We equip moulding plants that run 2,500 t injection presses, where large parts still leave the mould by crane. We need a take-out robot for these presses: a jointed arm with five rotary axes, on a traverse beam.

1. We will take 60 robots a year.
2. It carries 150 kg, gripper and part together.
3. Its tool flange reaches 2.8 m out from the beam's face and, in another pose, 1.4 m below the beam's feet.
4. Usable traverse is at least 4 m, at 1.4 m/s. It removes one part every 20 s, two shifts a day.
5. The stand on the press has three pads in a row, 2,200 mm apart. Each takes six M20 screws, at 150 mm along the beam and 120 mm across. The robot weighs no more than 2,400 kg.
6. With everything that moves, it fits a bay 6.8 m long.
7. Grippers mount on ISO 9409-1-125-6-M10. They need two 8 mm suction lines, four 6 mm air lines and an 8-pole M12 socket at the wrist.
8. The press's tie bars are 1,800 mm apart. By Euromap 67, the press may close only when the arm is clear of the space between them, or raised.
9. After a stop or a power cut, every axis holds the loaded arm. Staff can then free one axis at a time.
10. If an axis overruns its end at full speed, the damage stays in parts that plant fitters can replace on site.
11. Supply is 400 V three-phase and air at 6 bar. The control cabinet stands apart and is not part of this order. Plastic dust settles everywhere.

The maker is a general machine builder with machining, sheet metal, welding, assembly and paint shops. It has regular suppliers of castings, forgings, mouldings, gears, heat treatment, electronics and drive components.

---

**What hangs on the shoulder**

The worst case is the arm stretched level with 150 kg on it. I choose 1,250 mm from shoulder to elbow, and 1,305 mm from elbow to flange with the forearm's axis offset by 200 mm. Stretched, that is 1,250 + √(1,305² + 200²) = 2,570 mm. The shoulder stands 565 mm in front of the rail seats, so the flange gets 3.14 m out from the beam's face.

The load alone asks 150 × 9.81 × 2.57 = 3,780 Nm of the shoulder. The arm's own weight brings it to an estimated 8,160 Nm. A balancer would take part of this, but it would have to follow a swing of 170 degrees. I let the reducer carry everything. A cycloidal reducer rated 7,000 Nm at 15 rpm looks too small. But 164 degrees in a 20 s cycle is a mean of only 1.4 rpm, and at a mean of 6.5 rpm the same unit is already good for 9,000 Nm. A 48 Nm motor at 220:1 gives 10,560 Nm before losses, and I rate the axis at 8,900 Nm. That leaves 8% in hand.

There is a price in speed. The motor gives 7.5 kW at 48 Nm, which is about 1,490 rpm, or 41 degrees a second at the arm. The top speed of 81 degrees a second is for a lightly loaded arm.

The elbow has the same motor on a smaller reducer. The load asks 150 × 9.81 × 1.32 = 1,940 Nm, and forearm and hand, about 95 kg at some 0.9 m, add 840 Nm. The axis is rated at 3,700 Nm.

**A beam that doesn't twist**

The carriage hangs all this on the front of the beam. Shoulder torque plus about 1,055 kg of moving weight at no more than 0.7 m makes roughly 15 kNm of twist. An open channel would be easy to wire and bolt, but its torsion constant is nearly 500 times smaller than that of the same section closed. So the beam is a closed box, 400 × 250 mm, of 14 mm S355 flats. Halfway between two feet it twists by about 0.3 mrad, which is 0.9 mm at the stretched flange.

Seven bulkheads keep the section square. Rails and rack lie on welded pads, which are milled and ground after stress relief. Two size 45 rails stand 310 mm apart, with three blocks on each. The overturning moment about them, 14 kNm, puts 14,000 / 0.31 / 3 = 15 kN on each block, against a rating of 77 kN.

For the traverse I consider a ball screw. At 1.4 m/s and a 40 mm lead it must turn at 2,100 rpm, and a 50 mm screw 5 m long whirls at about 550 rpm even with both ends held fast. A module 3 rack has no such limit. The pinion has 34 teeth, so 28 Nm through 10:1 gives 28 × 10 / 0.051 = 5,490 N. I rate it at 5 kN, which accelerates the loaded carriage at 4.7 m/s² up to about 0.8 m/s, where the motor reaches its 4.4 kW.

**Getting power and air to the wrist**

Three motors behind the elbow, with long shafts to the wrist, would keep weight inboard. But the forearm's hollow axis is only 50 mm inside. Two shafts, one in the other and some 30 mm across, would leave the gripper's hoses a ring 10 mm wide beside spinning steel. Only the roll motor stays at the elbow. The other two lie crosswise in the fork and drive by toothed belts. Their 16.8 kg costs the shoulder about 335 Nm, or 4% of its load.

With the hand level, the load at the flange sits 205 mm off the wrist's centre. That asks 302 Nm of the bend axis or, with the hand bent sideways, of the roll axis; each is rated at 850 Nm. The turn axis gives 450 Nm. The roll reducer's bearings allow a moment of 3,920 Nm, against an estimated 2,100 Nm. Bending the wrist also turns the last axis a little, through its mitre gears, and the controller has to correct for it.

**Sixty a year**

Sixty sets repay wooden patterns but no dies. Shoulder bracket and upper arm are sand-cast ductile iron. Elbow housing, forearm tube, fork and hand are sand-cast A356, brought to T6 before machining, because weight out there counts most. Plates are cut and milled, and the hood is rotationally moulded polyethylene. Motors, reducers, rails, rack, belts and bearings are bought.

**When an axis runs on**

The controller works within 2,290 mm of the beam's middle, and end switches trip at 2,300. At 2,318 a striker meets a hydraulic absorber, 95 mm before the rubber buffer. The loaded carriage brings ½ × 1,055 × 1.6² = 1,350 J, and a drive that keeps pushing adds 12.5 kN × 0.095 m = 1,190 J. The absorber takes 3,400 J.

Shoulder and elbow each end on a sleeved 30 mm steel pin that folds before the castings break. With a yield of 750 MPa its plastic moment is 750 × 30³ / 6 = 3.4 kNm. At 32 mm of lever the shoulder pin folds at 105 kN, while the drive can push with only 17,500 / 0.236 = 74 kN. At the elbow, 48 mm gives 70 kN against 51. At top speed the loaded arm's 2,400 J fold the shoulder pin by 35 degrees. Pin and sleeve are then renewed.

Every motor has a spring-applied brake. The shoulder's holds 72 × 220 = 15,840 Nm. A station below the hood's floor has a key and six hold-to-run buttons, one for each brake.

**Cables, assembly and service**

An enclosed chain behind the beam keeps dust off the cables and feeds a closed junction box under the hood. A conduit of 47 mm inside, about half full, loops to the arm, and a 30 mm loom goes on through the roll axis. A battery-driven lubricator feeds the six blocks and a felt pinion on the rack.

The beam is welded and machined first, then takes rails, blocks and carriage. Carriage plate, deck and shoulder bracket are squared up on the bench and their dowel holes reamed together. The upper arm goes on with both reducers already bolted to it. Elbow, forearm, fork and hand follow, and the hood comes last; slits let it lift off over its cables. Reamed 6 mm holes on both sides of each arm joint take a setting gauge for the zero.

**Against the brief**

- Volume: processes suit 60 a year.
- Payload: not shown yet. With the load at the flange the shoulder is at 92% of its rating, on estimated weights. The moment has to be worked out from the pieces' weights, and the upper arm lightened if it's too high. The bend axis limits the load's centre to about 0.35 m in front of the flange, where the shoulder is at 97%, and the turn axis to 0.3 m off its centre, but not both at once.
- Reach: met, 3.14 m out and 1,250 × sin 40° + 1,305 − 535 = 1,570 mm below the feet.
- Traverse: met, 4.58 m. The drive is laid out for 1.6 m/s; the loaded speed and the 20 s cycle are to be tested. At its full rating throughout, the shoulder's reducer should last an estimated 29,000 hours, or seven years of two shifts.
- Stand: met, three feet with six M20 each.
- Mass: I budgeted 1,850 kg, and the pieces add up to about 2,120 kg. That is over my budget but within 2,400 kg; to be weighed.
- Bay: met, about 6.1 m from conduit to shoulder motor with the carriage on either buffer. Gripper and part, 900 mm to either side, make it 2 × (2,413 + 900) = 6,626 mm.
- Gripper flange and lines: met, six M10 on 125 mm and all seven outlets on the fork.
- Press interlock: met beside the mould, open above it. A cam that ends at the tie bars, 900 mm to either side of the mould, would cover only the middle of the flange. The fork reaches 172 mm to the side and the upper arm about 450 mm, so part of a lowered arm could still be between the bars when the zone reads clear. A hand bent sideways carries the flange 205 mm out as well. The arm's conduit stands out further still, up to about 700 mm, which asks for 900 + 700 = 1,600 mm to either side. Four cams in a row keep the carriage's switch covered for 1,803 mm. That leaves gripper and part 900 mm to either side of the carriage's middle, and the manual limits them to it. To the right of the mould the zone never reads clear, so parts are best set down on the left, over the last 1,130 mm of the traverse. A second switch finds the upper arm raised, but a lowered forearm then still has the flange only about 0.6 m above the feet. The buyer has to give the tie bars' height; if a part doesn't clear them, the elbow needs a switch too.
- Holding and release: holding is met by calculation, at 1.8 times the load or more on each arm axis, with the brakes to be tested. Release after a power cut needs a battery-backed 24 V feed from the cabinet, which isn't part of this order; the buyer has yet to agree to it. A freed shoulder or elbow drops, so the manual must have the arm slung first.
- Overrun: traverse is covered by calculation, shoulder and elbow only if their drives have stopped pushing. One that hasn't folds its pin further; how far has to be worked out, and the pin strengthened if the lug can slip past. All three are to be tested, as is drawing a bent pin from its blind hole on site. Missed for roll, bend and turn, which only the controller limits; a runaway roll axis would twist its loom. Each needs a stop with parts that fitters can renew and a force that the castings can bear; with a fixed one, roll loses a little of its 360 degrees and turn more than half of its 720. How much energy each stop has to take, and where it finds room, is still to be worked out. None of the three is in the model that follows, and they hold up its release.
- Supply and dust: 400 V motors and 6 bar air are met. The hood is vented, and an open brake board under it would gather dust. So the board has a closed cover, with a gasket on the hood's floor and cable glands. How warm it gets in there has to be checked, and all sealing is to be tested.

Two more trade-offs remain. A spare carriage plate, deck or bracket needs new dowel holes. And the milled reducer seats must be gauged and recut to H7, since they centre the drives.

design.py (build123d, millimetres) builds the pieces and their assembly, and ends with product, the parts list, where each made piece names the folder of its shop programs. Its other words: bodies: what moves as one, the first standing still; joins: how the copies of a body hold; joints: a tree, each at 0 in the pose drawn; stops: copies that meet at the end of a range; couples: gears, screws, belts and cables; followers: pushed along until they touch; cables: drawn only; order: each copy with the way it comes from, and how far; show: about six seconds of the product at work; stands: false if it is held, hung or bolted down; mounted: what a wall, door or bench holds; edge: stands at a table's edge; yearly: how many are made in a year; spec: the ratings, loads, sizes and flows of such a product; turn: leaves its place by turning; drives: what moves each axis; tools: tool points with their payload; tolerances: datums, sizes and fits that matter, by piece. Part 1 of 6:

FILE: design.py
"""Take-out robot for injection presses: a five-axis jointed arm on a traverse beam."""

import math
from functools import cache
from typing import NamedTuple

from build123d import *


# ---- Axes and pose
SHOULDER_Y, SHOULDER_Z = -565, 535
UPPER_ARM, FOREARM, FOREARM_OFFSET, HAND = 1250, 1100, 200, 205
LEAN, DROOP, BEND = 5, 35.5, 40  # upper arm from upright, forearm below level, hand from straight

# ---- Shop standards
EDGE = 0.5  # lead-in chamfer of turned steps and bores, and the break of milled edges
BURR, PLASMA_EDGE = 0.3, 1  # the break of sawn and laser-cut edges, and of plasma-cut ones
DRAFT, STOCK = 1.2, 3  # castings: degrees, and metal left for machining
PLAY, WIDE_PLAY, KEY_PLAY = 0.04, 0.18, 0.3  # clearance of a spigot in its bore, of a wide one that centres no drive, and of a key under its hub
PILOT_PLAY = 0.02  # of each of the three pilots between a motor and its reducer: together they leave it 0.03 off centre; each seat is gauged and recut to H7
DRILL_POINT = 118
PITCH = {3: 0.5, 4: 0.7, 5: 0.8, 6: 1, 8: 1.25, 10: 1.5, 12: 1.75, 16: 2, 20: 2.5}
CLEARANCE = {3: 3.4, 4: 4.5, 5: 5.5, 6: 6.6, 8: 9, 10: 11, 12: 13.5, 16: 17.5}
COUNTERBORE = {3: 6.5, 4: 8, 5: 10, 6: 11, 8: 15, 10: 18, 12: 20, 16: 26}
CAP_HEAD = {3: (5.5, 2.5), 4: (7, 3), 5: (8.5, 4), 6: (10, 5), 8: (13, 6), 10: (16, 8), 12: (18, 10), 16: (24, 14)}  # ISO 4762: across, key
BUTTON_HEAD = {3: (5.7, 1.65, 2), 4: (7.6, 2.2, 2.5), 5: (9.5, 2.75, 3), 6: (10.5, 3.3, 4), 8: (14, 4.4, 5)}  # ISO 7380: across, high, key
GLAND_PITCH, GLAND_BORE, GLAND_THREAD = 1.5, {20: 13, 25: 19, 40: 33, 50: 41}, 10
RIVET_NUT = {5: (7, 12), 6: (9, 14)}  # hole, length
PLUG_PITCH, PLUG_LENGTH = {10: 1, 16: 1.5}, 8  # DIN 906: a grease room's outlet is an M10, its inlet an M16
BEARING_FIT = 0.02  # a ring's interference on its seat
CORD, CORD_GROOVE = 3, (4, 2.3)  # O-rings; their grooves, wide and deep
SEAL_LEAD = (2.2, 30)  # the lead-in of a bore that an O-ring slides into: deep, degrees
GAUGE = (6, 10)  # a joint is at its zero when one setting gauge drops into the two reamed holes on either side of it: across, deep

# ---- Beam, in its own frame: x from its middle, y from the rail seats, z from the floor
BEAM_X, BEAM_LENGTH, BEAM_HIGH = -1175, 5780, 400
BEAM_DEEP, BEAM_WALL, BEAM_LAP = 250, 14, 7  # the back laps top and bottom by half, which leaves a corner for its weld
# The beam is a box girder of four wide flats. Top and bottom are clamped against the bulkheads, all is fillet-welded through the open back, and the back closes it.
# It is stress-relieved and straightened; then its pads and feet are milled, and ground over its whole length in one holding.
RAIL_PAD, RACK_PAD, PAD_SHOULDER = (1360, 60, 12), (1915, 40, 10), 4  # flat bars; each seat is cut down beside a datum shoulder
RAIL_PADS_IN_ROW, RACK_PADS_IN_ROW = 4, 3  # each as long as the gantry mill can cut
FOOT, FOOT_X = (400, 200, 20), (-2200, 0, 2200)
BEAM_BOTTOM = FOOT[2]
BEAM_TOP, BEAM_MID = BEAM_BOTTOM + BEAM_HIGH, BEAM_BOTTOM + BEAM_HIGH / 2
BEAM_FRONT = RAIL_PAD[2] - PAD_SHOULDER
BEAM_BACK = BEAM_FRONT + BEAM_DEEP
BEAM_Y = (BEAM_FRONT + BEAM_BACK) / 2
RIB_THICK, RIB_INSET, RIB_GAP, RIB_HOLE, RIB_SNIPE = 12, 15, 2, 90, 20  # ribs and bulkheads stop short of the back, and their corners clear the long welds
BULKHEAD_THICK, BULKHEAD_PITCH, BULKHEADS = 10, 735, 7  # one over each foot, and two between
CAP_RIM, CAP_CROWN, CAP_WALL, CAP_CORNER, CAP_EDGE, CAP_DRAFT, CAP_GAP = 34, 72, 3, 24, 16, 3, 1
POST_LENGTH = RIB_INSET + CAP_GAP + CAP_CROWN - CAP_WALL
RAIL_GAUGE, RAIL_WIDE, RAIL_HIGH, RAIL_PITCH, RAIL_HOLES, RAIL_SEAT = 310, 45, 38, 105, 26, 17  # size 45 profile rail
RAIL_LENGTH = RAIL_PITCH * RAIL_HOLES
RAIL_Z = (BEAM_MID - RAIL_GAUGE / 2, BEAM_MID + RAIL_GAUGE / 2)
BLOCK, BLOCK_HIGH, BLOCK_X, BLOCK_SCREWS = (140, 86), 60, (-215, 0, 215), 60
RAIL_STOP = (56, 44, 36)
RAIL_STOP_X = RAIL_LENGTH + 2 + RAIL_STOP[0] / 2
RACK_MODULE, RACK_TEETH, RACK_SIDE, RACK_Y = 3, 612, 29, 45  # three butted lengths are drawn as one
RACK_SCREW_PITCH, RACK_SCREWS = 120, 48
RACK_LENGTH, RACK_Z = RACK_TEETH * math.pi * RACK_MODULE, BEAM_TOP + RACK_PAD[2] - PAD_SHOULDER
RACK_LINE = RACK_Y + RACK_SIDE - RACK_MODULE
BUFFER_D, BUFFER_LENGTH, BUFFER_X, BUFFER_OUT = 48, 50, 2735, 82
BUFFER_BLOCK, BUFFER_WALL, GUSSET_THICK, GUSSET_Y = (100, 130, 100), 20, 10, 55  # an angle section
# The controller works within 2290 of the middle, and the end switches trip at 2300. Beyond them an absorber takes the loaded carriage's 1350 J
# at full speed, and 1190 J more from a drive that goes on pushing, before the carriage reaches the buffer.
ABSORBER_X, ABSORBER_OUT, ABSORBER_Z, ABSORBER_STROKE = 2378, 45, 350, 100  # its button's face
ABSORBER_D, ABSORBER_BODY, ABSORBER_FOOT, ABSORBER_ROD = 64, (135, 326), (116, 15), (20, 48, 25)  # from the button's face; wide, thick; rod, button, its length
CAM_WIDE, CAM_HIGH, CAM_GAP, SWITCH_GAP = 25, 16, 2, 3
MOULD_AT, MOULD_ZONE, ZONE_SWITCH_X = -530, 1800, 200  # the traverse at the mould's middle; the zone switch is over its cams for so far to either side: 900 to the tie bars of a 2500 t press, and 900 for what arm, gripper and part reach sideways
HOME_CAM, ZONE_CAM, END_CAM = (2005, 56, 227), (MOULD_AT + ZONE_SWITCH_X - BEAM_X, MOULD_ZONE // 2, 200), (2620, 160, 165)  # middle, length, and the y of its own track
DISPLAY_X, DISPLAY_CASE, DISPLAY_FLOOR = 2530, (324, 116, 30), 3
DISPLAY_MASK, MASK_THICK, WINDOW_THICK, DISPLAY_LEDGE = (300, 96), 1.5, 3, 24
DISPLAY_ROOM, DISPLAY_BOARD, DISPLAY_BOARD_Z, BOARD_THICK = (280, 88), (274, 82), 10, 1.6
DIGIT_PITCH, DIGIT_WIDE, DIGIT_HIGH, SEGMENT = 68, 40, 66, 6
REFLECTOR_THICK, CELL_WALL, CELL_GAP = 1.5, 1.2, 1  # each segment has a white cell of its own, which ends just over the board
REFLECTOR_HOLE = 4  # wide for M3, since a print of this length shrinks by some tenths
SHEET, SHEET_RADIUS = 3, 3  # bent steel pieces
TRAY_X, TRAY_LENGTH, TRAY_WIDE, TRAY_Z, TRAY_BACK, TRAY_LIP = -150, 3000, 232, 102, 90, 35
CHAIN_Y, CHAIN, CHAIN_ROOM = 410, (112, 56), (100, 48)  # the enclosed energy chain: wide and high, outside and inside
CHAIN_D, CHAIN_APART = 46, 52  # its two straight runs, whose lengths change, are drawn as round sleeves
CHAIN_LOOP_X, CHAIN_FIXED_X, CHAIN_MOVING_X, CHAIN_STRAIGHT = 930, -1170, 54, 210
CHAIN_GUIDE, CHAIN_GUIDE_X, CHAIN_PLAY = (2800, 4, 60), 270, 2  # two flat bars on the tray make its trough
CHAIN_END, FEEDS = (48, 132, 68), ((40, 50), (32, 40))  # the power and the signal bundle, each with its gland
BASE_BOX_AT, BASE_BOX, BASE_BOX_WALL, CONNECTOR_PLATE = (-420, 195), (300, 220, 220), 6, 5  # x, z; long, high, standing out
CONNECTOR, CONNECTOR_CUT, CONNECTOR_PITCH = (140, 43, 30), (35, 112, 3), 85  # bulkhead housing of size 24 B

# ---- Carriage
CARRIAGE_WIDE, CARRIAGE_THICK, CARRIAGE_Z = 544, 35, (5, 700)
CARRIAGE_FRONT = -BLOCK_HIGH - CARRIAGE_THICK
CARRIAGE_PORT = (-120, 590, 56)  # cable way
DECK_Z, DECK_THICK, DECK_BACK, DECK_HOLE = 508, 30, 336, 152
STRIKER, STRIKER_SCREWS = (120, 40, 155), (-42, 0, 42)
PINION_TEETH, OILER_TEETH, OILER_X, BACKLASH = 34, 18, -200, 0.16
PINION_Y, OILER_Y = RACK_LINE + RACK_MODULE * PINION_TEETH / 2, RACK_LINE + RACK_MODULE * OILER_TEETH / 2
PINION_Z, PINION_FACE, PINION_HIGH = RACK_Z + 1, 30, 41
GEARBOX_PLATE, GEARBOX_PILOT, GEARBOX_HIGH, GEARBOX_RATIO = (300, 220, 20), 140, 92, 10
GEARBOX_Z = DECK_Z + GEARBOX_PLATE[2]
JACK_BAR, JACK_GAP = (240, 24, 24), 6
SWITCHES_AT = [(-200, HOME_CAM[2]), (ZONE_SWITCH_X, ZONE_CAM[2]), (-235, END_CAM[2]), (235, END_CAM[2])]  # home, mould zone, and the two ends
OILER_WAY, OILER_FLANGE = 66, (108, 44, 8)  # the oiler lifts out through deck and floor
LUBRICATOR, LUBRICATOR_AT, OIL_WAYS, OIL_WAY = (76, 76, 150), (205, 45), [(-100, -43), (100, -43)], 14
HOOD_X, HOOD_WING, HOOD_WALL, HOOD_EDGE = 290, (-525, 130), 5, 22
HOOD_SIDE = [(-57, DECK_Z), (-57, 716), (0, 776), (76, 1026), (325, 1026), (470, 810), (570, 560), (570, DECK_Z)]
HOOD_CROWN, HOOD_WING_TOP = (1024, 90, 34), 994  # top, half its flat, fall to the sides
HOOD_PORT, HOOD_PORT_SIZES, HOOD_SLIT = (-420, 580), [(50, 44), (72, 56)], 20  # each port, and its slit to the rim, by which the hood lifts off its cables
VENT_AT, VENT_PITCH, VENT_HOLES, VENT_D = (172, 948), 15, 5, 8  # y, z; a square of holes in the right side
FLOOR_FLANGE, FLOOR_GAP = 45, 2.5
BRAKE_BOARD, BRAKE_BOARD_AT, BOARD_COVER, STANDOFF = (160, 90), (-390, 235), (184, 110, 38), 10  # the cover stays below the arm's conduit
RELEASE_STATION, RELEASE_AT, RELEASE_NECK = (280, 64, 70), (-375, 508), (-440, 508)  # it hangs under the floor, within reach from behind the beam
VALVE_BLOCK, VALVE_AT = (130, 70, 60), (170, 460)
JUNCTION_BOX, JUNCTION_AT, FLOOR_EARTH_AT = (400, 160, 150), (-190, 420), (-475, 360)
TROUGH, TROUGH_X, TROUGH_GLANDS_Y = (110, 136, 81), 25, (-36, 28)  # the box's closed entry trough hangs through the floor, and takes the feeds in line with the chain


class Motor(NamedTuple):
    """A housed servo motor: flange on z = 0, shaft toward -z, sockets toward +y or on its rear."""

    side: float
    flange: float
    pilot: float
    circle: float
    screw: int
    shaft: tuple  # diameter, length, key width, top of the key from the axis
    stator: float  # where the brake housing begins
    length: float
    encoder: tuple  # diameter, length
    box: tuple = None  # the terminal box, from and to


ARM_MOTOR = Motor(176, 22, 114.3, 200, 12, (35, 80, 10, 20.5), 320, 380, (112, 42), (228, 364))
TRAVERSE_MOTOR = Motor(176, 22, 114.3, 200, 12, (35, 80, 10, 20.5), 165, 215, (112, 42), (72, 200))
WRIST_MOTOR = Motor(130, 12, 110, 145, 8, (22, 55, 6, 13.5), 98, 133, (68, 35))
MOTOR_SHOULDER, BOX_TOP = 10, 148
POWER_PLUG, WRIST_PLUG, SIGNAL_PLUG = 45, 25, 20  # coupled by M36, M20 and M16, so that no power lead fits an encoder's socket
PLUG_NAMES = {POWER_PLUG: "Power plug", WRIST_PLUG: "Wrist plug", SIGNAL_PLUG: "Small plug"}


class MainJoint(NamedTuple):
    """Shoulder or elbow; levels are along the axis, from the carriage's middle. Case on the arm, carrier on the motor's side."""

    outside: float
    pilot: float
    nose: float
    carrier: float
    back: float  # the case's closed end
    seat: float  # the arm's face
    flange: float  # the outer face of the case's flange
    rim: float  # the face of the bracket or housing that looks at the arm
    face: float  # the carrier's face
    floor: float  # under the carrier screws' heads
    motor: float  # the motor's flange
    case_screws: tuple  # size, circle, count, depth of the counterbore
    carrier_screws: tuple  # size, circle, count
    opening: float
    plate: float
    plate_circle: float
    ratio: float  # one less than the reducer's, since its case turns


J2 = MainJoint(395, 330, 340, 284, -150, -120, -85, -20, 25, 60, 168, (12, 365, 24, 0), (16, 200, 18), 232, 290, 268, 220)
J3 = MainJoint(300, 250, 0, 215, -236, -190, -150, -146, -110, -82, -12, (10, 276, 24, 11), (12, 172, 18), 204, 262, 238, 184)
MOTOR_PLATE, INPUT_HUB, INPUT_WAY = 30, 56, 84

# ---- Shoulder bracket: origin on the axis, X toward the beam, Y up, Z along the beam
BRACKET_BARREL, BRACKET_FACE, BRACKET_PARTING, BRACKET_WALL = 183, 185, 150, 14
BASE_X, BASE_THICK, BASE_Y, BASE_HALF, BASE_CORNER, BASE_LAND = CARRIAGE_FRONT - SHOULDER_Y, 27, (-480, 140), 250, 30, 199
BRACKET_ROWS = [(20, -172, 168, -14, 180), (90, -198, 172, -14, 180), (160, -244, 160, -14, 180), (230, -312, 142, -40, 180),
                (300, -378, 126, -96, 181), (370, -416, 116, -146, 185), (440, -428, 112, -184, 194)]  # X, Y from and to, Z from and to
BRACKET_HOLLOW = (140, 57, 102)  # radius, from, to: the barrel round it is as thick as the carrier's wall, which it feeds
BRACKET_PORTS = (330, 44), (330, -6)  # the motor's cables
MOUNT_BOSS = (22, -156, -169)  # a flat for drill and screw head at each clamping hole in the neck's sloping side: across, from, to
SWITCH_RIB = (100, 128, 215, -10)  # X from and to, top, Z of its end
SWITCH_PLATE = [(50, 178), (50, 216), (-70, 298), (-120, 298), (-120, 332), (-205, 332), (-205, 272), (-118, 272), (-40, 178)]  # Z, Y
SWITCH_PLATE_THICK, SWITCH_SLOT, LIMIT_SWITCH, LIMIT_SWITCH_AT = 6, (-162, 320, 44, 10), (118, 40, 40), (-157, 294)  # it senses the raised arm's side at 12
RATING_PLATE, RATING_AT, RATING_SLOPE, LABEL_THICK = (210, 96), (272, -362, 30), 44, 1.5
SHOULDER_RANGE, ELBOW_RANGE, OVERRUN = (-45, 125), (-175, 25), 2
# Each stop is a sleeved pin that meets the tip of a cast lug. In a crash the pin folds, and so limits the force on the castings: to 105 kN at the shoulder
# and 70 kN at the elbow, where the drives' peak torques push with 74 and 51 kN. It takes 59 J a degree, and its sleeve 250 J and more: the loaded arm and
# its rotor at top speed (2400 J) fold a shoulder pin by 35 degrees, the forearm (1100 J) folds the elbow's by 14.
STOP_PIN, STOP_PIN_DEPTH, STOP_PIN_FREE, STOP_SLEEVE, STOP_SLEEVE_LENGTH = 30, 70, 70, 50, 50
SHOULDER_LEVER, ELBOW_LEVER = 32, 48  # from the root of a pin to the tip of its lug
SHOULDER_STOP, SHOULDER_LUG, LOWER_LUG, LUG_DRAFT = 236, (100, 58), (84, 72), 1.1  # radius of the pins; the lugs, long and wide
LUG_ROOT, LUG_WALL, LUG_RIB, LUG_WALL_TIP = -8, (242, 32), 32, -130  # a curved wall ties the two lugs together, and a rib ties each to the base

# ---- Upper arm: origin on the shoulder axis, X toward the elbow, Y forward, Z along the beam
ARM_PARTING, ARM_FACE, ARM_WALL = -260, -228, 11
ARM_ROWS = [(0, 140, -340, -200), (125, 142, -384, -190), (250, 128, -424, -224), (375, 118, -447, -228), (500, 112, -452, -228), (625, 108, -440, -228),
            (750, 105, -419, -228), (875, 103, -398, -228), (1000, 102, -394, -228), (1125, 106, -402, -228), (1250, 110, -398, -228)]  # X, half width, Z from and to
SHOULDER_HUB, ELBOW_HUB = (150, -356), (120, -412)  # radius and level of the outer face
EAR_ANGLE, EAR_REACH, EAR_WIDE, EAR_FACE, ARM_WINDOW = 97, 274, 92, -288, (84, -262, 96, 62)
EAR_STRIKER, STRIKER_TIP = (96, 80, 26), -168  # the oblong boss on the ear meets the lower stop: long, wide, radius of its corners
CONDUIT, CONDUIT_BORE, HARNESS = 54, 47, 40  # size 48: the arm's fifteen leads and hoses fill 48 % of it, and are 40 across in their sleeve
ARM_PORTS, PORT_D, PORT_BOSS = [(310, -450), (1210, -420)], 66, 110  # X, level of the boss
CLAMP_FLANGE, CLAMP_HUB, CLAMP_COLLAR, CLAMP_CIRCLE = (80, 8), (70, 26), (62, 30), 88  # each across and long; the flange is square, the collar lines the port
ARM_MOUNTS = [(235, -86), (235, 86), (955, -74), (955, 74)]
ELBOW_STOP, ELBOW_STOP_ANGLE, ELBOW_LUG = 182, 105, (96, 56)
LUG_WEB, LUG_POCKET = (60, 100), (170, 40, 60, -124)  # what ties an elbow lug to its barrel; the pocket in it: radius, across, along, floor
SHOULDER_BOSS, ELBOW_BOSS, SCALE_LAND = -196, -226, -225
SHOULDER_LUG_TIP, LOWER_LUG_TIP, ELBOW_LUG_TIP = SHOULDER_BOSS + SHOULDER_LEVER, STRIKER_TIP + SHOULDER_LEVER, ELBOW_BOSS + ELBOW_LEVER
SHOULDER_SCALE, ELBOW_SCALE, BEND_SCALE = (306, 34, 28), (226, 44, 34), (76, 20, 76)  # radius, width, degrees

# ---- Elbow housing: origin on the elbow axis, X along the forearm, Y down, Z along the beam
HOUSING_BARREL, ROLL_BARREL, ROLL_LOBE, HOUSING_WEB = 149, 128, 88, 26
ROLL_BACK, ROLL_FACE, ROLL_ROOM = 150, 250, (174, 216)  # the reducer's screws end blind in the wall over the pinion's room
ROLL_MODULE, ROLL_TEETH, ROLL_RATIO = 2, (30, 90), 36.75
ROLL_CENTRES = ROLL_MODULE * sum(ROLL_TEETH) / 2
ROLL_OUTSIDE, ROLL_PILOT, ROLL_CARRIER, ROLL_LEVELS = 250, 199, 170, (232, 274, 295, 310)  # pilot's end, flange, nose, carrier
ROLL_INPUT, ROLL_WHEEL_X, ROLL_WHEEL_FACE = (90, 66, 201), 180, 24
SEAL, CABLE_TUBE, CABLE_TUBE_SEAT, CABLE_TUBE_NOSE = (60, 75, 8), (60, 50, 156), 63, (56, 15)  # the nose opens the seal's lip, to DIN 3760
HOUSING_PORT, HOUSING_EYE, LIFTING_EYE = (205, 16), (120, 88), (2, -195, 32)  # the eye ends short of the roll face, on which the piece lies to be milled
TUBE_D, TUBE_BORE, TUBE_FLANGES, TUBE_SPIGOT = 110, 84, ((190, 25), (170, 20)), 100
LOOM, LOOM_CLAMP = 30, (130, 30)  # the wrist's loom; its clamp behind the fork, and how long

# ---- Fork: origin at the wrist centre, X forward, Y down, Z across
FORK_HALF, FORK_WALL, FORK_REAR, FORK_CORNER, FORK_PAD = 110, 18, -478, 50, -494
FORK_RIMS, FORK_THROAT, FORK_GAP, FORK_FLOOR, FORK_BOSS = (-128, 122), -169, 93, 103, (100, 70)
MOTOR_WINDOW, FORK_HOLLOW = (-461, -179, 70), (94, -84, 61)  # as cast, it clears the motors by 5 and more
RISER_SPOT = (-122, 104, 0.5)  # where the riser is milled off the floor, 7 under the turn belt: X, across, deep
BEND_MOTOR_X, TURN_MOTOR_X, BEND_SEAT, TURN_SEAT = -249.6, -389.7, -100, 77  # for belts of 720 and 1000
WRIST_PLATE, WRIST_PLATE_CORNER, WRIST_PLATE_SEAT = (132, 177, 12), 10, (136, 179, 11)
BELT_PITCH, BELT_WIDE, BELT_THICK, BELT_OUT, PULLEY_TEETH = 8, 21, 2.5, 32.5, (22, 33)  # 8M with carbon cords: the bend's peak torque pulls 810 N
COVER_HIGH, COVER_WALL, COVER_EDGE, COVER_SEAT, COVER_SCREWS = (44, 22), 7, 8, 14, 98.5
COVER_PAD, NAME_PLATE, NAME_PLATE_X = (-104, 42), (260, 82), -256
VACUUM_HOSE, GRIPPER_HOSE = 8, 6
GRIPPER_PORTS_X, GRIPPER_PITCH, TOOL_SOCKET_X = -435, 32, -400  # in the left cover's outer face, behind the belt
GUARD_ROOM, GUARD_WALL, GUARD_EDGE = 7, 6, 2  # a rib in the left cover runs all round the bend belt, and ends just short of the joint face
HOSE_Y, CLIPS_X, CLIP_SEAT, HOSE_CLIP = 65, (-300, -170, -40), 25, (11, 10, 1.5)  # the suction hoses are clipped outside it; a clip's reach, width and wall
BEND_OUTSIDE, BEND_PILOT, BEND_CARRIER, BEND_LEVELS, BEND_RATIO = 184, 150, 128, (-58, -72, -124, -126), 81
SUPPORT_BEARING, SUPPORT_Z, SUPPORT_FLOAT = (100, 125, 13), 76, 0.5  # 6820, clear of its shoulder: the reducer locates the hand
SHAFT_CAP, SHAFT_CAP_SPIGOT, SHAFT_CAP_DISH = 112, 80, 70

# ---- Hand: origin at the wrist centre, X toward the flange, Z across
HAND_BARREL, HAND_HALF, HAND_RING, HAND_RING_X, HAND_FACE = 98, 66, 180, 104, 132
HAND_SIDE = HAND_RING_X - 2  # radius of the milled sides, which reach past the fork's cast bosses
HAND_ROOM = (80, -28, 42, 44)  # radius, Z from and to, front
MITRE_MODULE, MITRE_TEETH, MITRE_FACE, MITRE_Z = 2.5, 24, 13, (22, 46)
MITRE_BEARING, SLEEVE_SPIGOT, SLEEVE_LIP, SLEEVE_END, SHAFT_END = (20, 42, 12), 70, 106, 99, 125  # 6004-2RS C3: k5 on the shaft, sliding in H6
MITRE_SEAL, SPACER_NOSE = (26, 37, 7), (23.6, 15)  # a lip seal between the bearings keeps the hand's grease off the belt
PULLEY_BORE, KEY, NUT = 18, (6, 6, 16), (32, 6)  # DIN 6885 key; the KM4 nut passes over the pulley's seat
TURN_PILOT, TURN_CARRIER, TURN_LEVELS, TURN_RATIO = 140, 126, (112, 170, 185), 57
TURN_SCALE, TURN_SCALE_X, TURN_SCALE_TURN, FOIL = (18, 64), 119, 165, 0.8  # wide, degrees; where it lies; thick
FLANGE_D, FLANGE_SPIGOT, FLANGE_PILOT, FLANGE_CIRCLE = 170, (160, 8), (80, 8), 125  # ISO 9409-1-125-6-M10

# ---- Frames of the links as they stand
BEAM = Pos(BEAM_X, 0, 0)
UPRIGHT = Rot(90, 0, 0)  # a plate's z toward the viewer
SHOULDER = Location(Plane((0, SHOULDER_Y, SHOULDER_Z), x_dir=(0, 1, 0), z_dir=(1, 0, 0)))
ARM_TURN, ELBOW_TURN = 90 + LEAN, 90 + DROOP - LEAN
ARM = SHOULDER * Rot(0, 0, ARM_TURN)
ARM_END = ARM * Pos(UPPER_ARM, 0, 0)
ELBOW = ARM_END * Rot(0, 0, ELBOW_TURN)
ALONG = Rot(0, 90, 0)  # a round piece's z along a link's X
FLIP = Rot(180, 0, 0)
ROLL_AXIS, PINION_AXIS = Pos(0, -FOREARM_OFFSET, 0) * ALONG, Pos(0, -FOREARM_OFFSET - ROLL_CENTRES, 0) * ALONG
ROLL = ELBOW * ROLL_AXIS
FORK = ELBOW * Pos(FOREARM, -FOREARM_OFFSET, 0)
WRIST = FORK * Rot(0, 0, BEND)
TOOL = WRIST * ALONG
LOW = (Align.CENTER, Align.CENTER, Align.MIN)


# ======================================================================== patterns, holes and sections


def polar(radius, degrees):
    return radius * math.cos(math.radians(degrees)), radius * math.sin(math.radians(degrees))


def ring(diameter, count, start=None):
    """Points on a bolt circle; they straddle the x axis unless start says otherwise."""
    return [polar(diameter / 2, (180 / count if start is None else start) + 360 * k / count) for k in range(count)]


def spaced(count, pitch):
    """Evenly spaced about zero."""
    return [(k - (count - 1) / 2) * pitch for k in range(count)]


def grid(xs, ys):
    return [(x, y) for y in ys for x in xs]


def corners(x, y, at=(0, 0)):
    return grid((at[0] - x, at[0] + x), (at[1] - y, at[1] + y))


def level(z, frame=Location(), down=False):
    """The face at height z of a frame; one that looks down keeps x and turns y over."""
    return Plane(frame * Pos(0, 0, z) * (FLIP if down else Location()))


def side_face(radius, degrees, z, frame=Location()):
    """The face that touches a barrel about a frame's z."""
    return Plane(frame * Rot(0, 0, degrees) * Pos(radius, 0, z) * ALONG)


def tan(degrees):
    return math.tan(math.radians(degrees))


class Holes(NamedTuple):
    """Like holes in one face, whose z points out of the metal."""

    name: str
    face: Plane
    points: list
    d: float
    depth: float
    fit: str = "drilled"  # or "tapped", "reamed"
    through: bool = True
    seat: tuple = None  # counterbore: diameter, depth
    fine: float = None
    edge: float = 0  # the chamfer of its mouth

    @property
    def mouth_d(self):
        return (self.seat[0] if self.seat else self.d) + 2 * self.edge

    @property
    def pitch(self):
        return self.fine or PITCH.get(self.d, 0)

    @property
    def drill_d(self):
        return {"drilled": self.d, "reamed": self.d - 0.3, "tapped": round(self.d - self.pitch + 0.01, 1)}[self.fit]

    @property
    def finish_depth(self):
        """How deep the tap or reamer goes."""
        return self.depth + self.through * (2.2 * self.pitch if self.fit == "tapped" else 1)

    @property
    def drill_depth(self):
        """To the end of the drill's full diameter."""
        return self.finish_depth + (2 * self.pitch if self.fit == "tapped" else 0.5 * (self.fit == "reamed"))

    @property
    def drill_tip(self):
        return self.drill_depth + self.drill_d / 2 / tan(DRILL_POINT / 2)

    def mouths(self, frame=Location()):
        return [frame * Location(self.face) * Pos(*p) for p in self.points]

    def heads(self, frame=Location()):
        return [at * Pos(0, 0, -self.seat[1] if self.seat else 0) for at in self.mouths(frame)]

    def threads(self):
        return [thread(at, self.d, self.depth, pitch=self.pitch) for at in self.mouths()]


def tapped(name, face, points, size, depth, through=False, fine=None):
    return Holes(name, face, points, size, depth, "tapped", through, fine=fine)


def clear(name, face, points, size, depth, sunk=0):
    return Holes(name, face, points, CLEARANCE[size], depth, seat=(COUNTERBORE[size], sunk) if sunk else None)


def grease_port(size, face, depth, points=((0, 0),)):
    return tapped("grease plug", face, list(points), size, depth, True, PLUG_PITCH[size])


def gauge_hole(*place):
    return Holes("gauge hole", side_face(*place), [(0, 0)], *GAUGE, "reamed", False)


def nut_holes(name, face, points, size):
    """For rivet nuts in bent sheet, which is too thin to be tapped."""
    return Holes(name, face, points, RIVET_NUT[size][0], SHEET)


def thread(at, d, length, male=False, pitch=None):
    """A thread that runs down from a place."""
    return {"male": male, "d": d, "pitch": pitch or PITCH[d], "from": point(at), "to": point(at * Pos(0, 0, -length))}


def point(at):
    return [round(v, 4) for v in at.position]


def way(frame, x=0, y=0, z=1):
    """A direction of a frame."""
    return [round(v, 6) for v in (frame * Pos(x, y, z)).position - frame.position]


def half_section(points):
    """A closed outline of (radius, z), to be revolved about Z."""
    with BuildSketch(Plane.XZ) as section:
        with BuildLine():
            Polyline(*[p for p, q in zip(points, points[1:] + points[:1]) if math.dist(p, q) > 1e-6], close=True)
        make_face()
    return section.sketch


def drill(*groups):
    """Cuts the holes into the piece in hand."""
    for h in groups:
        mouth = [(h.mouth_d / 2, 0), (h.mouth_d / 2 - h.edge, -h.edge)]
        seat = [(h.seat[0] / 2, -h.seat[1]), (h.d / 2, -h.seat[1])] if h.seat else []
        outline = [(0, 0), *mouth, *seat, (h.d / 2, -h.finish_depth), (h.drill_d / 2, -h.finish_depth), (h.drill_d / 2, -h.drill_depth), (0, -h.drill_tip)]
        cutter = Solid.revolve(half_section(outline).face(), 360, Axis.Z)
        add([cutter.moved(at) for at in h.mouths()], mode=Mode.SUBTRACT)


def deburr(sheet, thick):
    """Breaks the cut edges of the sheet in hand, on both of its faces."""
    across = lambda edge: math.isclose(edge.length, thick)
    chamfer([edge for face in sheet.faces() if any(map(across, face.edges())) for edge in face.edges() if not across(edge)], BURR)


def stepped(steps, inside=False):
    """The (radius, z) outline of turned steps (diameter, from, to), rising in z, each outer corner chamfered."""
    side, points = -1 if inside else 1, []
    for k, (d, z0, z1) in enumerate(steps):
        for end, near in ((0, k - 1), (1, k + 1)):
            rise = side * (d - steps[near][0]) / 2 if 0 <= near < len(steps) else 2 * EDGE
            c = max(0, min(EDGE, rise / 2)) if d else 0
            corner = [(d / 2 - side * c, z0), (d / 2, z0 + c)] if end == 0 else [(d / 2, z1 - c), (d / 2 - side * c, z1)]
            points += corner if c else corner[:1]
    return points


def turned(outside, inside=None):
    """The half section of a round piece."""
    return half_section(stepped(outside) + stepped(inside or [(0, outside[0][1], outside[-1][2])], True)[::-1])


def disc(d, z0, z1, at=Location(), mode=Mode.ADD):
    """A cylinder between two levels of a frame."""
    with Locations(at * Pos(0, 0, min(z0, z1))):
        Cylinder(d / 2, abs(z1 - z0), align=LOW, mode=mode)


def bore(d, z0, z1, at=Location()):
    disc(d, z0, z1, at, Mode.SUBTRACT)


def recess(d, mouth, floor, at=Location(), lead=(EDGE, 45)):
    """A machined seat with a lead-in at its mouth."""
    out = math.copysign(1, mouth - floor)
    outline = [(0, floor), (d / 2, floor), (d / 2, mouth - out * lead[0]), (d / 2 + lead[0] * tan(lead[1]), mouth), (0, mouth)]
    add(Solid.revolve(half_section(outline).face(), 360, Axis.Z).moved(at), mode=Mode.SUBTRACT)


def break_rim(d, z, side, at=Location()):
    """The chamfer round a barrel's milled end, which looks up (side 1) or down (-1)."""
    corner = [(d / 2 - EDGE, z), (d / 2 + EDGE, z), (d / 2 + EDGE, z - 2 * side * EDGE)]
    add(Solid.revolve(half_section(corner).face(), 360, Axis.Z).moved(at), mode=Mode.SUBTRACT)


def break_lips(casting, points, d, above=-math.inf):
    """The sharp lips that holes along Z leave in a casting's curved skin."""
    at_mouth = lambda p: p.Z > above and any(abs(math.dist((p.X, p.Y), at) - d / 2) < 0.01 for at in points)
    chamfer(casting.edges().filter_by(GeomType.LINE, reverse=True).filter_by(lambda edge: at_mouth(edge @ 0.5)), BURR)


def groove(ring_bore, z, depth, at=Location()):
    """The face groove of an O-ring; depth is signed."""
    r0, r1 = (ring_bore + CORD - CORD_GROOVE[0]) / 2, (ring_bore + CORD + CORD_GROOVE[0]) / 2
    add(Solid.revolve(half_section([(r0, z), (r1, z), (r1, z + depth), (r0, z + depth)]).face(), 360, Axis.Z).moved(at), mode=Mode.SUBTRACT)


def block(x0, x1, y0, y1, z0, z1, mode=Mode.ADD):
    with Locations(((x0 + x1) / 2, (y0 + y1) / 2, (z0 + z1) / 2)):
        Box(abs(x1 - x0), abs(y1 - y0), abs(z1 - z0), mode=mode)


def outline(points, radius=0, plane=Plane.XY):
    """A polygon with round corners."""
    with BuildSketch(plane) as sketch:
        Polygon(*points, align=None)
        if radius:
            fillet(sketch.vertices(), radius)
    return sketch.sketch


def panel(length, width, radius, plane=Plane.XY, at=(0, 0)):
    with BuildSketch(plane) as sketch:
        with Locations(at):
            RectangleRounded(length, width, radius)
    return sketch.sketch


def slots(points, length, width, plane=Plane.XY, angle=0):
    with BuildSketch(plane) as sketch:
        with Locations(*points):
            SlotOverall(length, width, angle)
    return sketch.sketch


def drafted(sketch, z0, z1, angle=DRAFT, mode=Mode.ADD):
    """A boss that narrows from the level z0 of its sketch, which is drawn on XY, to z1."""
    face = sketch.face()
    if face.normal_at().Z * (z1 - z0) < 0:
        face = -face
    extrude(face.moved(Pos(0, 0, z0)), amount=abs(z1 - z0), taper=angle, mode=mode)


def boss(d, z0, z1, at=(0, 0), angle=DRAFT, mode=Mode.ADD):
    """A round boss, d across at z0, that narrows toward z1."""
    cone = half_section([(0, z0), (d / 2, z0), (d / 2 - abs(z1 - z0) * tan(angle), z1), (0, z1)])
    add(Solid.revolve(cone.face(), 360, Axis.Z).moved(Pos(*at)), mode=mode)


def drum(d, z0, z1, at=Location(), edge=4):
    """A cast barrel that lies in the parting of a frame whose x is the pull: its ends rise like roofs, for draft."""
    r, rise = d / 2, d / 2 * tan(DRAFT)
    with BuildPart() as barrel:
        revolve(half_section([(0, z0 - rise), (r - edge - rise, z0 - rise), (r, z0 + edge), (r, z1 - edge), (r - edge - rise, z1 + rise), (0, z1 + rise)]), Axis.Z)
        roofs = [(-d, z0 + rise), (0, z0 - rise), (d, z0 + rise), (d, z1 - rise), (0, z1 + rise), (-d, z1 - rise)]
        extrude(outline(roofs, plane=Plane.XZ), amount=d, both=True, mode=Mode.INTERSECT)
    add(barrel.part.moved(at))


def cast_section(x, y0, y1, z0, z1, parting, low, high):
    """A link's section across X: widest at the parting, drafted both ways, with corner radii low and high."""
    up, down = (z1 - parting) * tan(1.5), (parting - z0) * tan(1.5)
    with BuildSketch(Plane.YZ.offset(x)) as sketch:
        Polygon((y1, parting), (y1 - up, z1), (y0 + up, z1), (y0, parting), (y0 + down, z0), (y1 - down, z0), align=None)
        fillet(sketch.vertices().group_by(Axis.Y)[0], low)
        fillet(sketch.vertices().group_by(Axis.Y)[-1], high)
    return sketch.sketch


def gear_outline(module, teeth, backlash=BACKLASH):
    """Involute teeth of 20 degrees, the first on +x."""
    pitch = module * teeth / 2
    base, tip, root = pitch * math.cos(math.radians(20)), pitch + module, pitch - 1.25 * module
    start = max(base, root)
    radii = (start, (start + tip) / 2, tip)
    edges = []
    for k in range(teeth):
        a = 360 * k / teeth
        rising, falling = ([polar(r, a + side * flank(r, module, teeth, backlash)) for r in radii] for side in (-1, 1))
        foot = flank(start, module, teeth, backlash)
        edges += [Edge.make_three_point_arc(*rising), Edge.make_three_point_arc(rising[2], polar(tip, a), falling[2]), Edge.make_three_point_arc(*falling[::-1])]
        edges.append(Edge.make_three_point_arc(polar(root, a + foot), polar(root, a + 180 / teeth), polar(root, a + 360 / teeth - foot)))
        if start > root:
            edges += [Edge.make_line(polar(root, a - foot), rising[0]), Edge.make_line(falling[0], polar(root, a + foot))]
    return Face(Wire(edges))


def flank(r, module, teeth, backlash):
    """Half a tooth's thickness at radius r, in degrees."""
    pitch = module * teeth / 2
    involute = lambda radius: math.tan(a := math.acos(min(1, pitch * math.cos(math.radians(20)) / radius))) - a
    return math.degrees((math.pi * module / 2 - backlash) / (2 * pitch) + involute(pitch) - involute(r))


def keyway(width, top, z0, z1):
    """A hub's keyway toward +x."""
    block(0, top + KEY_PLAY, -width / 2, width / 2, z0, z1, Mode.SUBTRACT)


# ======================================================================== beam

BEAM_FACE, RAIL_SEATS = level(-BEAM_FRONT, UPRIGHT), level(0, UPRIGHT)
BEAM_REAR = Plane((0, BEAM_BACK, 0), x_dir=(1, 0, 0), z_dir=(0, 1, 0))  # its y points down
RAIL_X = (-RAIL_LENGTH / 2, RAIL_LENGTH / 2)
RAIL_BORES = clear("rail screws", level(RAIL_HIGH), [((k - (RAIL_HOLES - 1) / 2) * RAIL_PITCH, 0) for k in range(RAIL_HOLES)], 12, RAIL_HIGH, RAIL_SEAT)
RACK_BORES = clear("rack screws", level(RACK_SIDE), [(RACK_LENGTH / 2 + x, 10) for x in spaced(RACK_SCREWS, RACK_SCREW_PITCH)], 8, RACK_SIDE, 9)
RAIL_STOP_HOLES = clear("screws", level(RAIL_STOP[2]), [(-14, 0), (14, 0)], 8, RAIL_STOP[2], 9)
BUFFER_BLOCK_HOLES = clear("screws", level(BUFFER_WALL), grid((BUFFER_WALL + 22, BUFFER_BLOCK[0] - 18), (-28, 28)), 12, BUFFER_WALL)
BUFFER_STUD = tapped("buffer stud", Plane((0, 0, BUFFER_OUT), x_dir=(0, 1, 0), z_dir=(-1, 0, 0)), [(0, 0)], 12, BUFFER_WALL, True)
DISPLAY_CASE_HOLES = clear("case screws", level(DISPLAY_FLOOR), [(-90, 0), (90, 0)], 5, DISPLAY_FLOOR)
DISPLAY_PORT = Holes("cable way", level(DISPLAY_FLOOR), [(0, -18)], 20, DISPLAY_FLOOR)
DISPLAY_BOARD_HOLES = tapped("board screws", level(DISPLAY_BOARD_Z), corners(DISPLAY_BOARD[0] / 2 - 5, DISPLAY_BOARD[1] / 2 - 4.5) + [(0, 4.5 - DISPLAY_BOARD[1] / 2)], 3, 6)
MASK_HOLES = tapped("mask screws", level(DISPLAY_LEDGE), corners(DISPLAY_MASK[0] / 2 - 5, DISPLAY_MASK[1] / 2 - 6), 3, 8)
TRAY_SCREWS = [(100 + k * (TRAY_LENGTH - 200) / 7, TRAY_BACK - 22) for k in range(8)]
CHAIN_SCREWS = corners(14, 58)
ABSORBER_BORES = clear("screws", level(ABSORBER_FOOT[1]), grid((160, 230, 300), (-45, 45)), 12, ABSORBER_FOOT[1])
BASE_BOX_BORES = clear("beam screws", level(BASE_BOX_WALL), corners(110, 70), 8, BASE_BOX_WALL)
LID_SCREWS = corners(BASE_BOX[0] / 2 - 10, BASE_BOX[1] / 2 - 10)
CONNECTORS_AT, CONNECTOR_SCREWS = grid((-CONNECTOR_PITCH, 0, CONNECTOR_PITCH), [0]), corners(16, 65)  # size 24 B: 32 by 130
FOOT_HOLES = tapped("stand screws", level(0, down=True), grid((-150, 0, 150), (-60, 60)), 20, FOOT[2], True)
RIB_HOLES = tapped("cap posts", level(RIB_THICK), [(-75, 0), (75, 0)], 8, RIB_THICK, True)

RAILS = [UPRIGHT * Pos(x, z) for z in RAIL_Z for x in RAIL_X]
RAIL_STOPS = [UPRIGHT * Pos(x, z, -BEAM_FRONT) for z in RAIL_Z for x in (-RAIL_STOP_X, RAIL_STOP_X)]
RACK = Pos(-RACK_LENGTH / 2, RACK_Y, RACK_Z)
BUFFER_BLOCKS = [Location(BEAM_FACE) * Pos(side * BUFFER_X, BEAM_MID) * Rot(0, 0, 90 - 90 * side) for side in (-1, 1)]
BEAM_ENDS = [Location(Plane((side * BEAM_LENGTH / 2, BEAM_Y, BEAM_MID), x_dir=(0, side, 0), z_dir=(side, 0, 0))) for side in (-1, 1)]
DISPLAY = Location(BEAM_FACE) * Pos(DISPLAY_X, BEAM_MID)
TRAY = Pos(TRAY_X, BEAM_BACK, TRAY_Z)
RAIL_PADS = [UPRIGHT * Pos(x, z) * Rot(0, 0, turn) for z, turn in zip(RAIL_Z, (0, 180)) for x in spaced(RAIL_PADS_IN_ROW, 2 * RAIL_LENGTH / RAIL_PADS_IN_ROW)]  # each shoulder toward the beam's middle
RACK_PADS = [Pos(x, RACK_Y, RACK_Z) for x in spaced(RACK_PADS_IN_ROW, RACK_SCREWS * RACK_SCREW_PITCH / RACK_PADS_IN_ROW)]
BULKHEAD_X = spaced(BULKHEADS, BULKHEAD_PITCH)
ABSORBERS = [BEAM_REAR.location * Pos(side * ABSORBER_X, -ABSORBER_Z) * Rot(0, 0, 90 - 90 * side) for side in (-1, 1)]
BASE_BOX_PLACE = BEAM_REAR.location * Pos(BASE_BOX_AT[0], -BASE_BOX_AT[1])
CONNECTOR_BRACKET = BASE_BOX_PLACE * Pos(0, 0, BASE_BOX[2])
CONNECTOR_PLACES = [CONNECTOR_BRACKET * Pos(*at, CONNECTOR_PLATE) for at in CONNECTORS_AT]
ZONE_CAMS = [(ZONE_CAM[0] + x, *ZONE_CAM[1:]) for x in spaced(4, ZONE_CAM[1] + CAM_GAP)]  # four lengths in a row, which fit the zinc bath
CAMS = [HOME_CAM, *ZONE_CAMS, (-END_CAM[0], *END_CAM[1:]), END_CAM]


def cam_holes(cam):
    count = 2 + cam[1] // 400  # four in a zone cam, which all miss the bulkheads
    return clear("screws", level(CAM_HIGH), grid(spaced(count, (cam[1] - 40) / (count - 1)), [0]), 6, CAM_HIGH, 6.5)


def cam_place(cam):
    return Pos(cam[0], cam[2], BEAM_TOP)


def under(holes, places, face):
    """Where the holes of pieces that stand on a face meet it."""
    return [tuple(face.to_local_coords(at.position))[:2] for place in places for at in holes.mouths(place)]


DISPLAY_GLAND = tapped("cable gland", BEAM_REAR, [(BASE_BOX_AT[0] + 40, -BASE_BOX_AT[1])], 20, BEAM_WALL, True, GLAND_PITCH)
DISPLAY_WAY = Holes("display cable", BEAM_FACE, under(DISPLAY_PORT, [DISPLAY], BEAM_FACE), 14, BEAM_WALL)
BEAM_EARTH = tapped("earth screw", BEAM_REAR, [(BASE_BOX_AT[0] - 45, -BASE_BOX_AT[1])], 6, BEAM_WALL, True)
RAIL_TAPS = tapped("rail screws", BEAM_FACE, under(RAIL_BORES, RAILS, BEAM_FACE), 12, BEAM_WALL, True)
RACK_TAPS = tapped("rack screws", level(BEAM_TOP), under(RACK_BORES, [RACK], Plane.XY), 8, BEAM_WALL, True)
RAIL_PAD_HOLES = RAIL_TAPS._replace(face=Plane.XY, points=grid(spaced(2 * RAIL_HOLES // RAIL_PADS_IN_ROW, RAIL_PITCH), [0]), depth=BEAM_FRONT)
RACK_PAD_HOLES = RACK_TAPS._replace(face=Plane.XY, points=grid(spaced(RACK_SCREWS // RACK_PADS_IN_ROW, RACK_SCREW_PITCH), [RACK_BORES.points[0][1]]), depth=RACK_Z - BEAM_TOP)
FRONT_HOLES = [
    RAIL_TAPS, tapped("rail stop screws", BEAM_FACE, under(RAIL_STOP_HOLES, RAIL_STOPS, BEAM_FACE), 8, BEAM_WALL, True),
    tapped("buffer block screws", BEAM_FACE, under(BUFFER_BLOCK_HOLES, BUFFER_BLOCKS, BEAM_FACE), 12, BEAM_WALL, True),
    tapped("display screws", BEAM_FACE, under(DISPLAY_CASE_HOLES, [DISPLAY], BEAM_FACE), 5, BEAM_WALL, True), DISPLAY_WAY,
]
TOP_HOLES = [RACK_TAPS, tapped("cam screws", level(BEAM_TOP), [p for cam in CAMS for p in under(cam_holes(cam), [cam_place(cam)], Plane.XY)], 6, BEAM_WALL, True)]
BACK_HOLES = [
    tapped("tray and box screws", BEAM_REAR, [(TRAY_X + x, -TRAY_Z - z) for x, z in TRAY_SCREWS] + under(BASE_BOX_BORES, [BASE_BOX_PLACE], BEAM_REAR), 8, BEAM_WALL, True),
    tapped("absorber screws", BEAM_REAR, under(ABSORBER_BORES, ABSORBERS, BEAM_REAR), 12, BEAM_WALL, True), DISPLAY_GLAND, BEAM_EARTH,
]
BEAM_INSIDE = (BEAM_FRONT + BEAM_WALL, BEAM_BACK - BEAM_WALL)
FRONT_FLAT = ((BEAM_FRONT, BEAM_INSIDE[0]), (BEAM_BOTTOM, BEAM_TOP), FRONT_HOLES)  # y and z, each from and to; holes
TOP_FLAT = (BEAM_INSIDE, (BEAM_TOP - BEAM_WALL, BEAM_TOP), TOP_HOLES)
BOTTOM_FLAT = (BEAM_INSIDE, (BEAM_BOTTOM, BEAM_BOTTOM + BEAM_WALL), [])
BACK_FLAT = ((BEAM_INSIDE[1], BEAM_BACK), (BEAM_BOTTOM + BEAM_WALL - BEAM_LAP, BEAM_TOP - BEAM_WALL + BEAM_LAP), BACK_HOLES)


def make_flat(ys, zs, holes):
    with BuildPart() as flat:
        block(-BEAM_LENGTH / 2, BEAM_LENGTH / 2, *ys, *zs)
        chamfer(flat.edges().filter_by(Axis.X, reverse=True), BURR)
        drill(*holes)
    return flat.part


def make_beam():
    """The girder's front, which carries the rails."""
    return make_flat(*FRONT_FLAT)


def make_beam_top():
    return make_flat(*TOP_FLAT)


def make_beam_bottom():
    return make_flat(*BOTTOM_FLAT)


def make_beam_back():
    return make_flat(*BACK_FLAT)


RAIL_PAD_EDGE, RACK_PAD_EDGE = -25, RACK_PAD[1] - 8  # the y of each seat's open edge, from the rail's middle and from the rack's back

PAD_RELIEF = (3.3, 0.8)  # the grinding wheel's run-out at the shoulder: wide, deep


def make_pad(bar, edge, shoulder, holes):
    """Its seat lies on z = 0, between the y of its edge and of its shoulder."""
    (length, wide, thick), side = bar, math.copysign(1, shoulder - edge)
    with BuildPart() as pad:
        block(-length / 2, length / 2, *sorted((edge, edge + side * wide)), PAD_SHOULDER - thick, PAD_SHOULDER)
        block(-length, length, *sorted((edge, shoulder)), 0, thick, Mode.SUBTRACT)
        block(-length, length, *sorted((shoulder - side * PAD_RELIEF[0], shoulder)), -PAD_RELIEF[1], 0, Mode.SUBTRACT)
        drill(holes)
    return pad.part


def make_rail_pad():
    return make_pad(RAIL_PAD, RAIL_PAD_EDGE, RAIL_WIDE / 2, RAIL_PAD_HOLES)


def make_rack_pad():
    return make_pad(RACK_PAD, RACK_PAD_EDGE, 0, RACK_PAD_HOLES)


def make_foot():
    with BuildPart() as foot:
        extrude(panel(*FOOT[:2], 10), amount=FOOT[2])
        drill(FOOT_HOLES)
    return foot.part


def rib_outline():
    """Its -x edge stands on the beam's front."""
    deep, high = BEAM_DEEP - 2 * BEAM_WALL - RIB_GAP, BEAM_HIGH - 2 * BEAM_WALL
    with BuildSketch() as sketch:
        with Locations((-RIB_GAP / 2, 0)):
            Rectangle(deep, high)
        chamfer(sketch.vertices(), RIB_SNIPE)
        Circle(RIB_HOLE / 2, mode=Mode.SUBTRACT)
    return sketch.sketch


def make_end_rib():
    with BuildPart() as rib:
        extrude(rib_outline(), amount=RIB_THICK)
        drill(RIB_HOLES)
    return rib.part


def make_bulkhead():
    """It keeps the girder's section square, while it is welded and under the arm's overturning moment."""
    with BuildPart() as bulkhead:
        extrude(rib_outline(), amount=BULKHEAD_THICK)
    return bulkhead.part


CAP_HOLES = clear("screws", level(CAP_CROWN), RIB_HOLES.points, 8, CAP_WALL)


def cap_body(inset=0, below=0):
    """The end cap's dome, or the room inside it."""
    rise = CAP_CROWN - CAP_RIM
    radius = (BEAM_HIGH**2 / 4 + rise**2) / (2 * rise)
    grow = below * tan(CAP_DRAFT) - inset
    with BuildPart() as dome:
        drafted(panel(BEAM_DEEP + 2 * grow, BEAM_HIGH + 2 * grow, CAP_CORNER + grow), -below, CAP_CROWN + 5, CAP_DRAFT)
        disc(2 * (radius - inset), -BEAM_DEEP, BEAM_DEEP, Pos(0, 0, CAP_CROWN - radius) * ALONG, Mode.INTERSECT)
        fillet([e for e in dome.edges() if e.bounding_box().min.Z > CAP_RIM / 2], CAP_EDGE - inset)
    return dome.part


def make_end_cap():
    with BuildPart() as cap:
        add(cap_body())
        add(cap_body(CAP_WALL, 1), mode=Mode.SUBTRACT)
        drill(CAP_HOLES)
    return cap.part


def make_rail_stop():
    with BuildPart() as stop:
        extrude(panel(*RAIL_STOP[:2], 4), amount=RAIL_STOP[2])
        drill(RAIL_STOP_HOLES)
    return stop.part


def make_buffer_block():
    length, wide, high = BUFFER_BLOCK
    with BuildPart() as angle:
        block(0, length, -wide / 2, wide / 2, 0, high)
        block(BUFFER_WALL, length, -wide, wide, BUFFER_WALL, high, Mode.SUBTRACT)
        chamfer(angle.edges().filter_by(Axis.Y, reverse=True), BURR)
        drill(BUFFER_BLOCK_HOLES, BUFFER_STUD)
    return angle.part


def make_buffer_gusset():
    run, rise, nose = BUFFER_BLOCK[0] - BUFFER_WALL - 5, BUFFER_BLOCK[2] - BUFFER_WALL - 5, 12
    with BuildPart() as gusset:
        extrude(outline([(nose, 0), (run, 0), (run, nose), (nose, rise), (0, rise), (0, nose)]), amount=GUSSET_THICK, dir=(0, 0, 1))
    return gusset.part


def make_cam(cam):
    with BuildPart() as bar:
        Box(cam[1], CAM_WIDE, CAM_HIGH, align=LOW)
        drill(cam_holes(cam))
    return bar.part


def make_home_cam():
    return make_cam(HOME_CAM)


def make_zone_cam():
    return make_cam(ZONE_CAM)


def make_end_cam():
    return make_cam(END_CAM)


DISPLAY_WELLS = [((-66, 0), 118, 80), ((66, 0), 118, 80), ((0, 5.5), 40, 69)]  # they leave a post beside the board's socket


def make_display_case():
    with BuildPart() as case:
        extrude(panel(*DISPLAY_CASE[:2], 6), amount=DISPLAY_CASE[2])
        extrude(panel(DISPLAY_MASK[0] + 1, DISPLAY_MASK[1] + 1, 4.5, level(DISPLAY_LEDGE)), amount=DISPLAY_CASE[2], mode=Mode.SUBTRACT)
        back, *_, front = case.edges().group_by(Axis.Z)
        chamfer(back + front, EDGE)
        extrude(panel(*DISPLAY_ROOM, 5, level(DISPLAY_BOARD_Z)), amount=DISPLAY_CASE[2], mode=Mode.SUBTRACT)
        for at, *size in DISPLAY_WELLS:
            extrude(panel(*size, 5, level(DISPLAY_FLOOR), at), amount=DISPLAY_CASE[2], mode=Mode.SUBTRACT)
        drill(DISPLAY_CASE_HOLES, DISPLAY_PORT, DISPLAY_BOARD_HOLES, MASK_HOLES)
    return case.part


def segments():
    """Middle, length and angle of the 28 segments, a to g of each digit."""
    w, h = DIGIT_WIDE / 2, DIGIT_HIGH / 2
    digit = [(0, h, 0), (w, h / 2, 90), (w, -h / 2, 90), (0, -h, 0), (-w, -h / 2, 90), (-w, h / 2, 90), (0, 0, 0)]
    return [((x + (k - 1.5) * DIGIT_PITCH, y), (h if angle else 2 * w) - 5, angle) for k in range(4) for x, y, angle in digit]


def segment_slots(grow=0):
    with BuildSketch() as sketch:
        for at, length, angle in segments():
            with Locations(at):
                SlotOverall(length + 2 * grow, SEGMENT + 2 * grow, angle)
    return sketch.sketch


def make_display_reflector():
    """Its plate lies on the ledge of the case, and its cells lead the light of two LEDs each to the window."""
    deep = DISPLAY_LEDGE - DISPLAY_BOARD_Z - BOARD_THICK - CELL_GAP
    with BuildPart() as reflector:
        extrude(panel(*DISPLAY_MASK, 4), amount=REFLECTOR_THICK)
        extrude(segment_slots(CELL_WALL), amount=-deep)
        extrude(segment_slots(), amount=deep, both=True, mode=Mode.SUBTRACT)
        drill(Holes("screws", level(REFLECTOR_THICK), MASK_HOLES.points, REFLECTOR_HOLE, REFLECTOR_THICK))
    return reflector.part


def make_display_window():
    """Translucent red sheet, which diffuses the light: a lit segment glows evenly, and is read from all sides."""
    with BuildPart() as window:
        extrude(panel(*DISPLAY_MASK, 4), amount=WINDOW_THICK)
        drill(clear("screws", level(WINDOW_THICK), MASK_HOLES.points, 3, WINDOW_THICK))
    return window.part


def mask_outline():
    with BuildSketch() as sketch:
        RectangleRounded(*DISPLAY_MASK, 4)
        add(segment_slots(), mode=Mode.SUBTRACT)
    return sketch.sketch


def make_display_mask():
    with BuildPart() as mask:
        extrude(mask_outline(), amount=MASK_THICK)
        deburr(mask, MASK_THICK)
        drill(clear("screws", level(MASK_THICK), MASK_HOLES.points, 3, MASK_THICK))
    return mask.part


BOARD_HOLE = 3.2


def make_display_board():
    with BuildPart() as board:
        Box(*DISPLAY_BOARD, BOARD_THICK, align=LOW)
        drill(Holes("screws", level(BOARD_THICK), DISPLAY_BOARD_HOLES.points, BOARD_HOLE, BOARD_THICK))
    return board.part


def folded(outer, inner, plane):
    """The section of bent sheet, from the corners of its outside and inside."""
    with BuildSketch(plane) as sketch:
        Polygon(*outer, *inner[::-1], align=None)
        for bends, radius in ((outer[1:-1], SHEET_RADIUS + SHEET), (inner[1:-1], SHEET_RADIUS)):
            fillet([v for v in sketch.vertices() if any(math.dist((v.X, v.Y), p) < 1e-6 for p in bends)], radius)
    return sketch.sketch


TRAY_HOLES = clear("beam screws", Plane((0, SHEET, 0), x_dir=(1, 0, 0), z_dir=(0, 1, 0)), [(x, -z) for x, z in TRAY_SCREWS], 8, SHEET)
TRAY_CHAIN_HOLES = clear("chain screws", level(0, down=True), [(CHAIN_FIXED_X - BEAM_X - TRAY_X + x, BEAM_BACK - CHAIN_Y + y) for x, y in CHAIN_SCREWS], 6, SHEET)


def make_chain_tray():
    w, t = TRAY_WIDE, SHEET
    with BuildPart() as tray:
        extrude(folded([(0, TRAY_BACK), (0, 0), (w, 0), (w, TRAY_LIP)], [(t, TRAY_BACK), (t, t), (w - t, t), (w - t, TRAY_LIP)], Plane.YZ), amount=TRAY_LENGTH, dir=(1, 0, 0))
        deburr(tray, t)
        drill(TRAY_HOLES, TRAY_CHAIN_HOLES)
    return tray.part


CHAIN_GUIDES = [Pos(CHAIN_GUIDE_X, CHAIN_Y + side * (CHAIN[0] + CHAIN_PLAY + CHAIN_GUIDE[1]) / 2, TRAY_Z + SHEET) for side in (-1, 1)]


def make_chain_guide():
    with BuildPart() as guide:
        Box(*CHAIN_GUIDE, align=LOW)
    return guide.part


CONNECTOR_HOLES = tapped("connector screws", level(CONNECTOR_PLATE), [(x + u, y + v) for x, y in CONNECTORS_AT for u, v in CONNECTOR_SCREWS], 4, CONNECTOR_PLATE, True)
CONNECTOR_BRACKET_HOLES = clear("box screws", level(CONNECTOR_PLATE), LID_SCREWS, 6, CONNECTOR_PLATE)


def make_connector_bracket():
    """It carries the three connectors and closes the base box."""
    with BuildPart() as bracket:
        extrude(panel(*BASE_BOX[:2], 6), amount=CONNECTOR_PLATE)
        for at in CONNECTORS_AT:
            extrude(panel(*CONNECTOR_CUT, at=at), amount=CONNECTOR_PLATE, mode=Mode.SUBTRACT)
        drill(CONNECTOR_HOLES, CONNECTOR_BRACKET_HOLES)
    return bracket.part


# ======================================================================== carriage

CARRIAGE = level(BLOCK_HIGH, UPRIGHT).location
CARRIAGE_FACE = level(CARRIAGE_THICK)
BLOCK_TAPS = tapped("carriage screws", level(BLOCK_HIGH), corners(BLOCK_SCREWS / 2, BLOCK_SCREWS / 2), 10, 18)
BLOCKS = [UPRIGHT * Pos(x, z) for z in RAIL_Z for x in BLOCK_X]
BASE_SCREWS = grid((-215, 215), (93, 298, 455, 640))
# Bracket and deck are bolted to the plate on the bench and set square. Each dowel hole is then drilled and reamed through both pieces, and the three are kept as a set.
BASE_DOWELS = [(-222, 190), (222, 560)]
DECK_SCREWS, DECK_DOWELS = (-190, -120, -40, 40, 120, 190), (-245, 245)
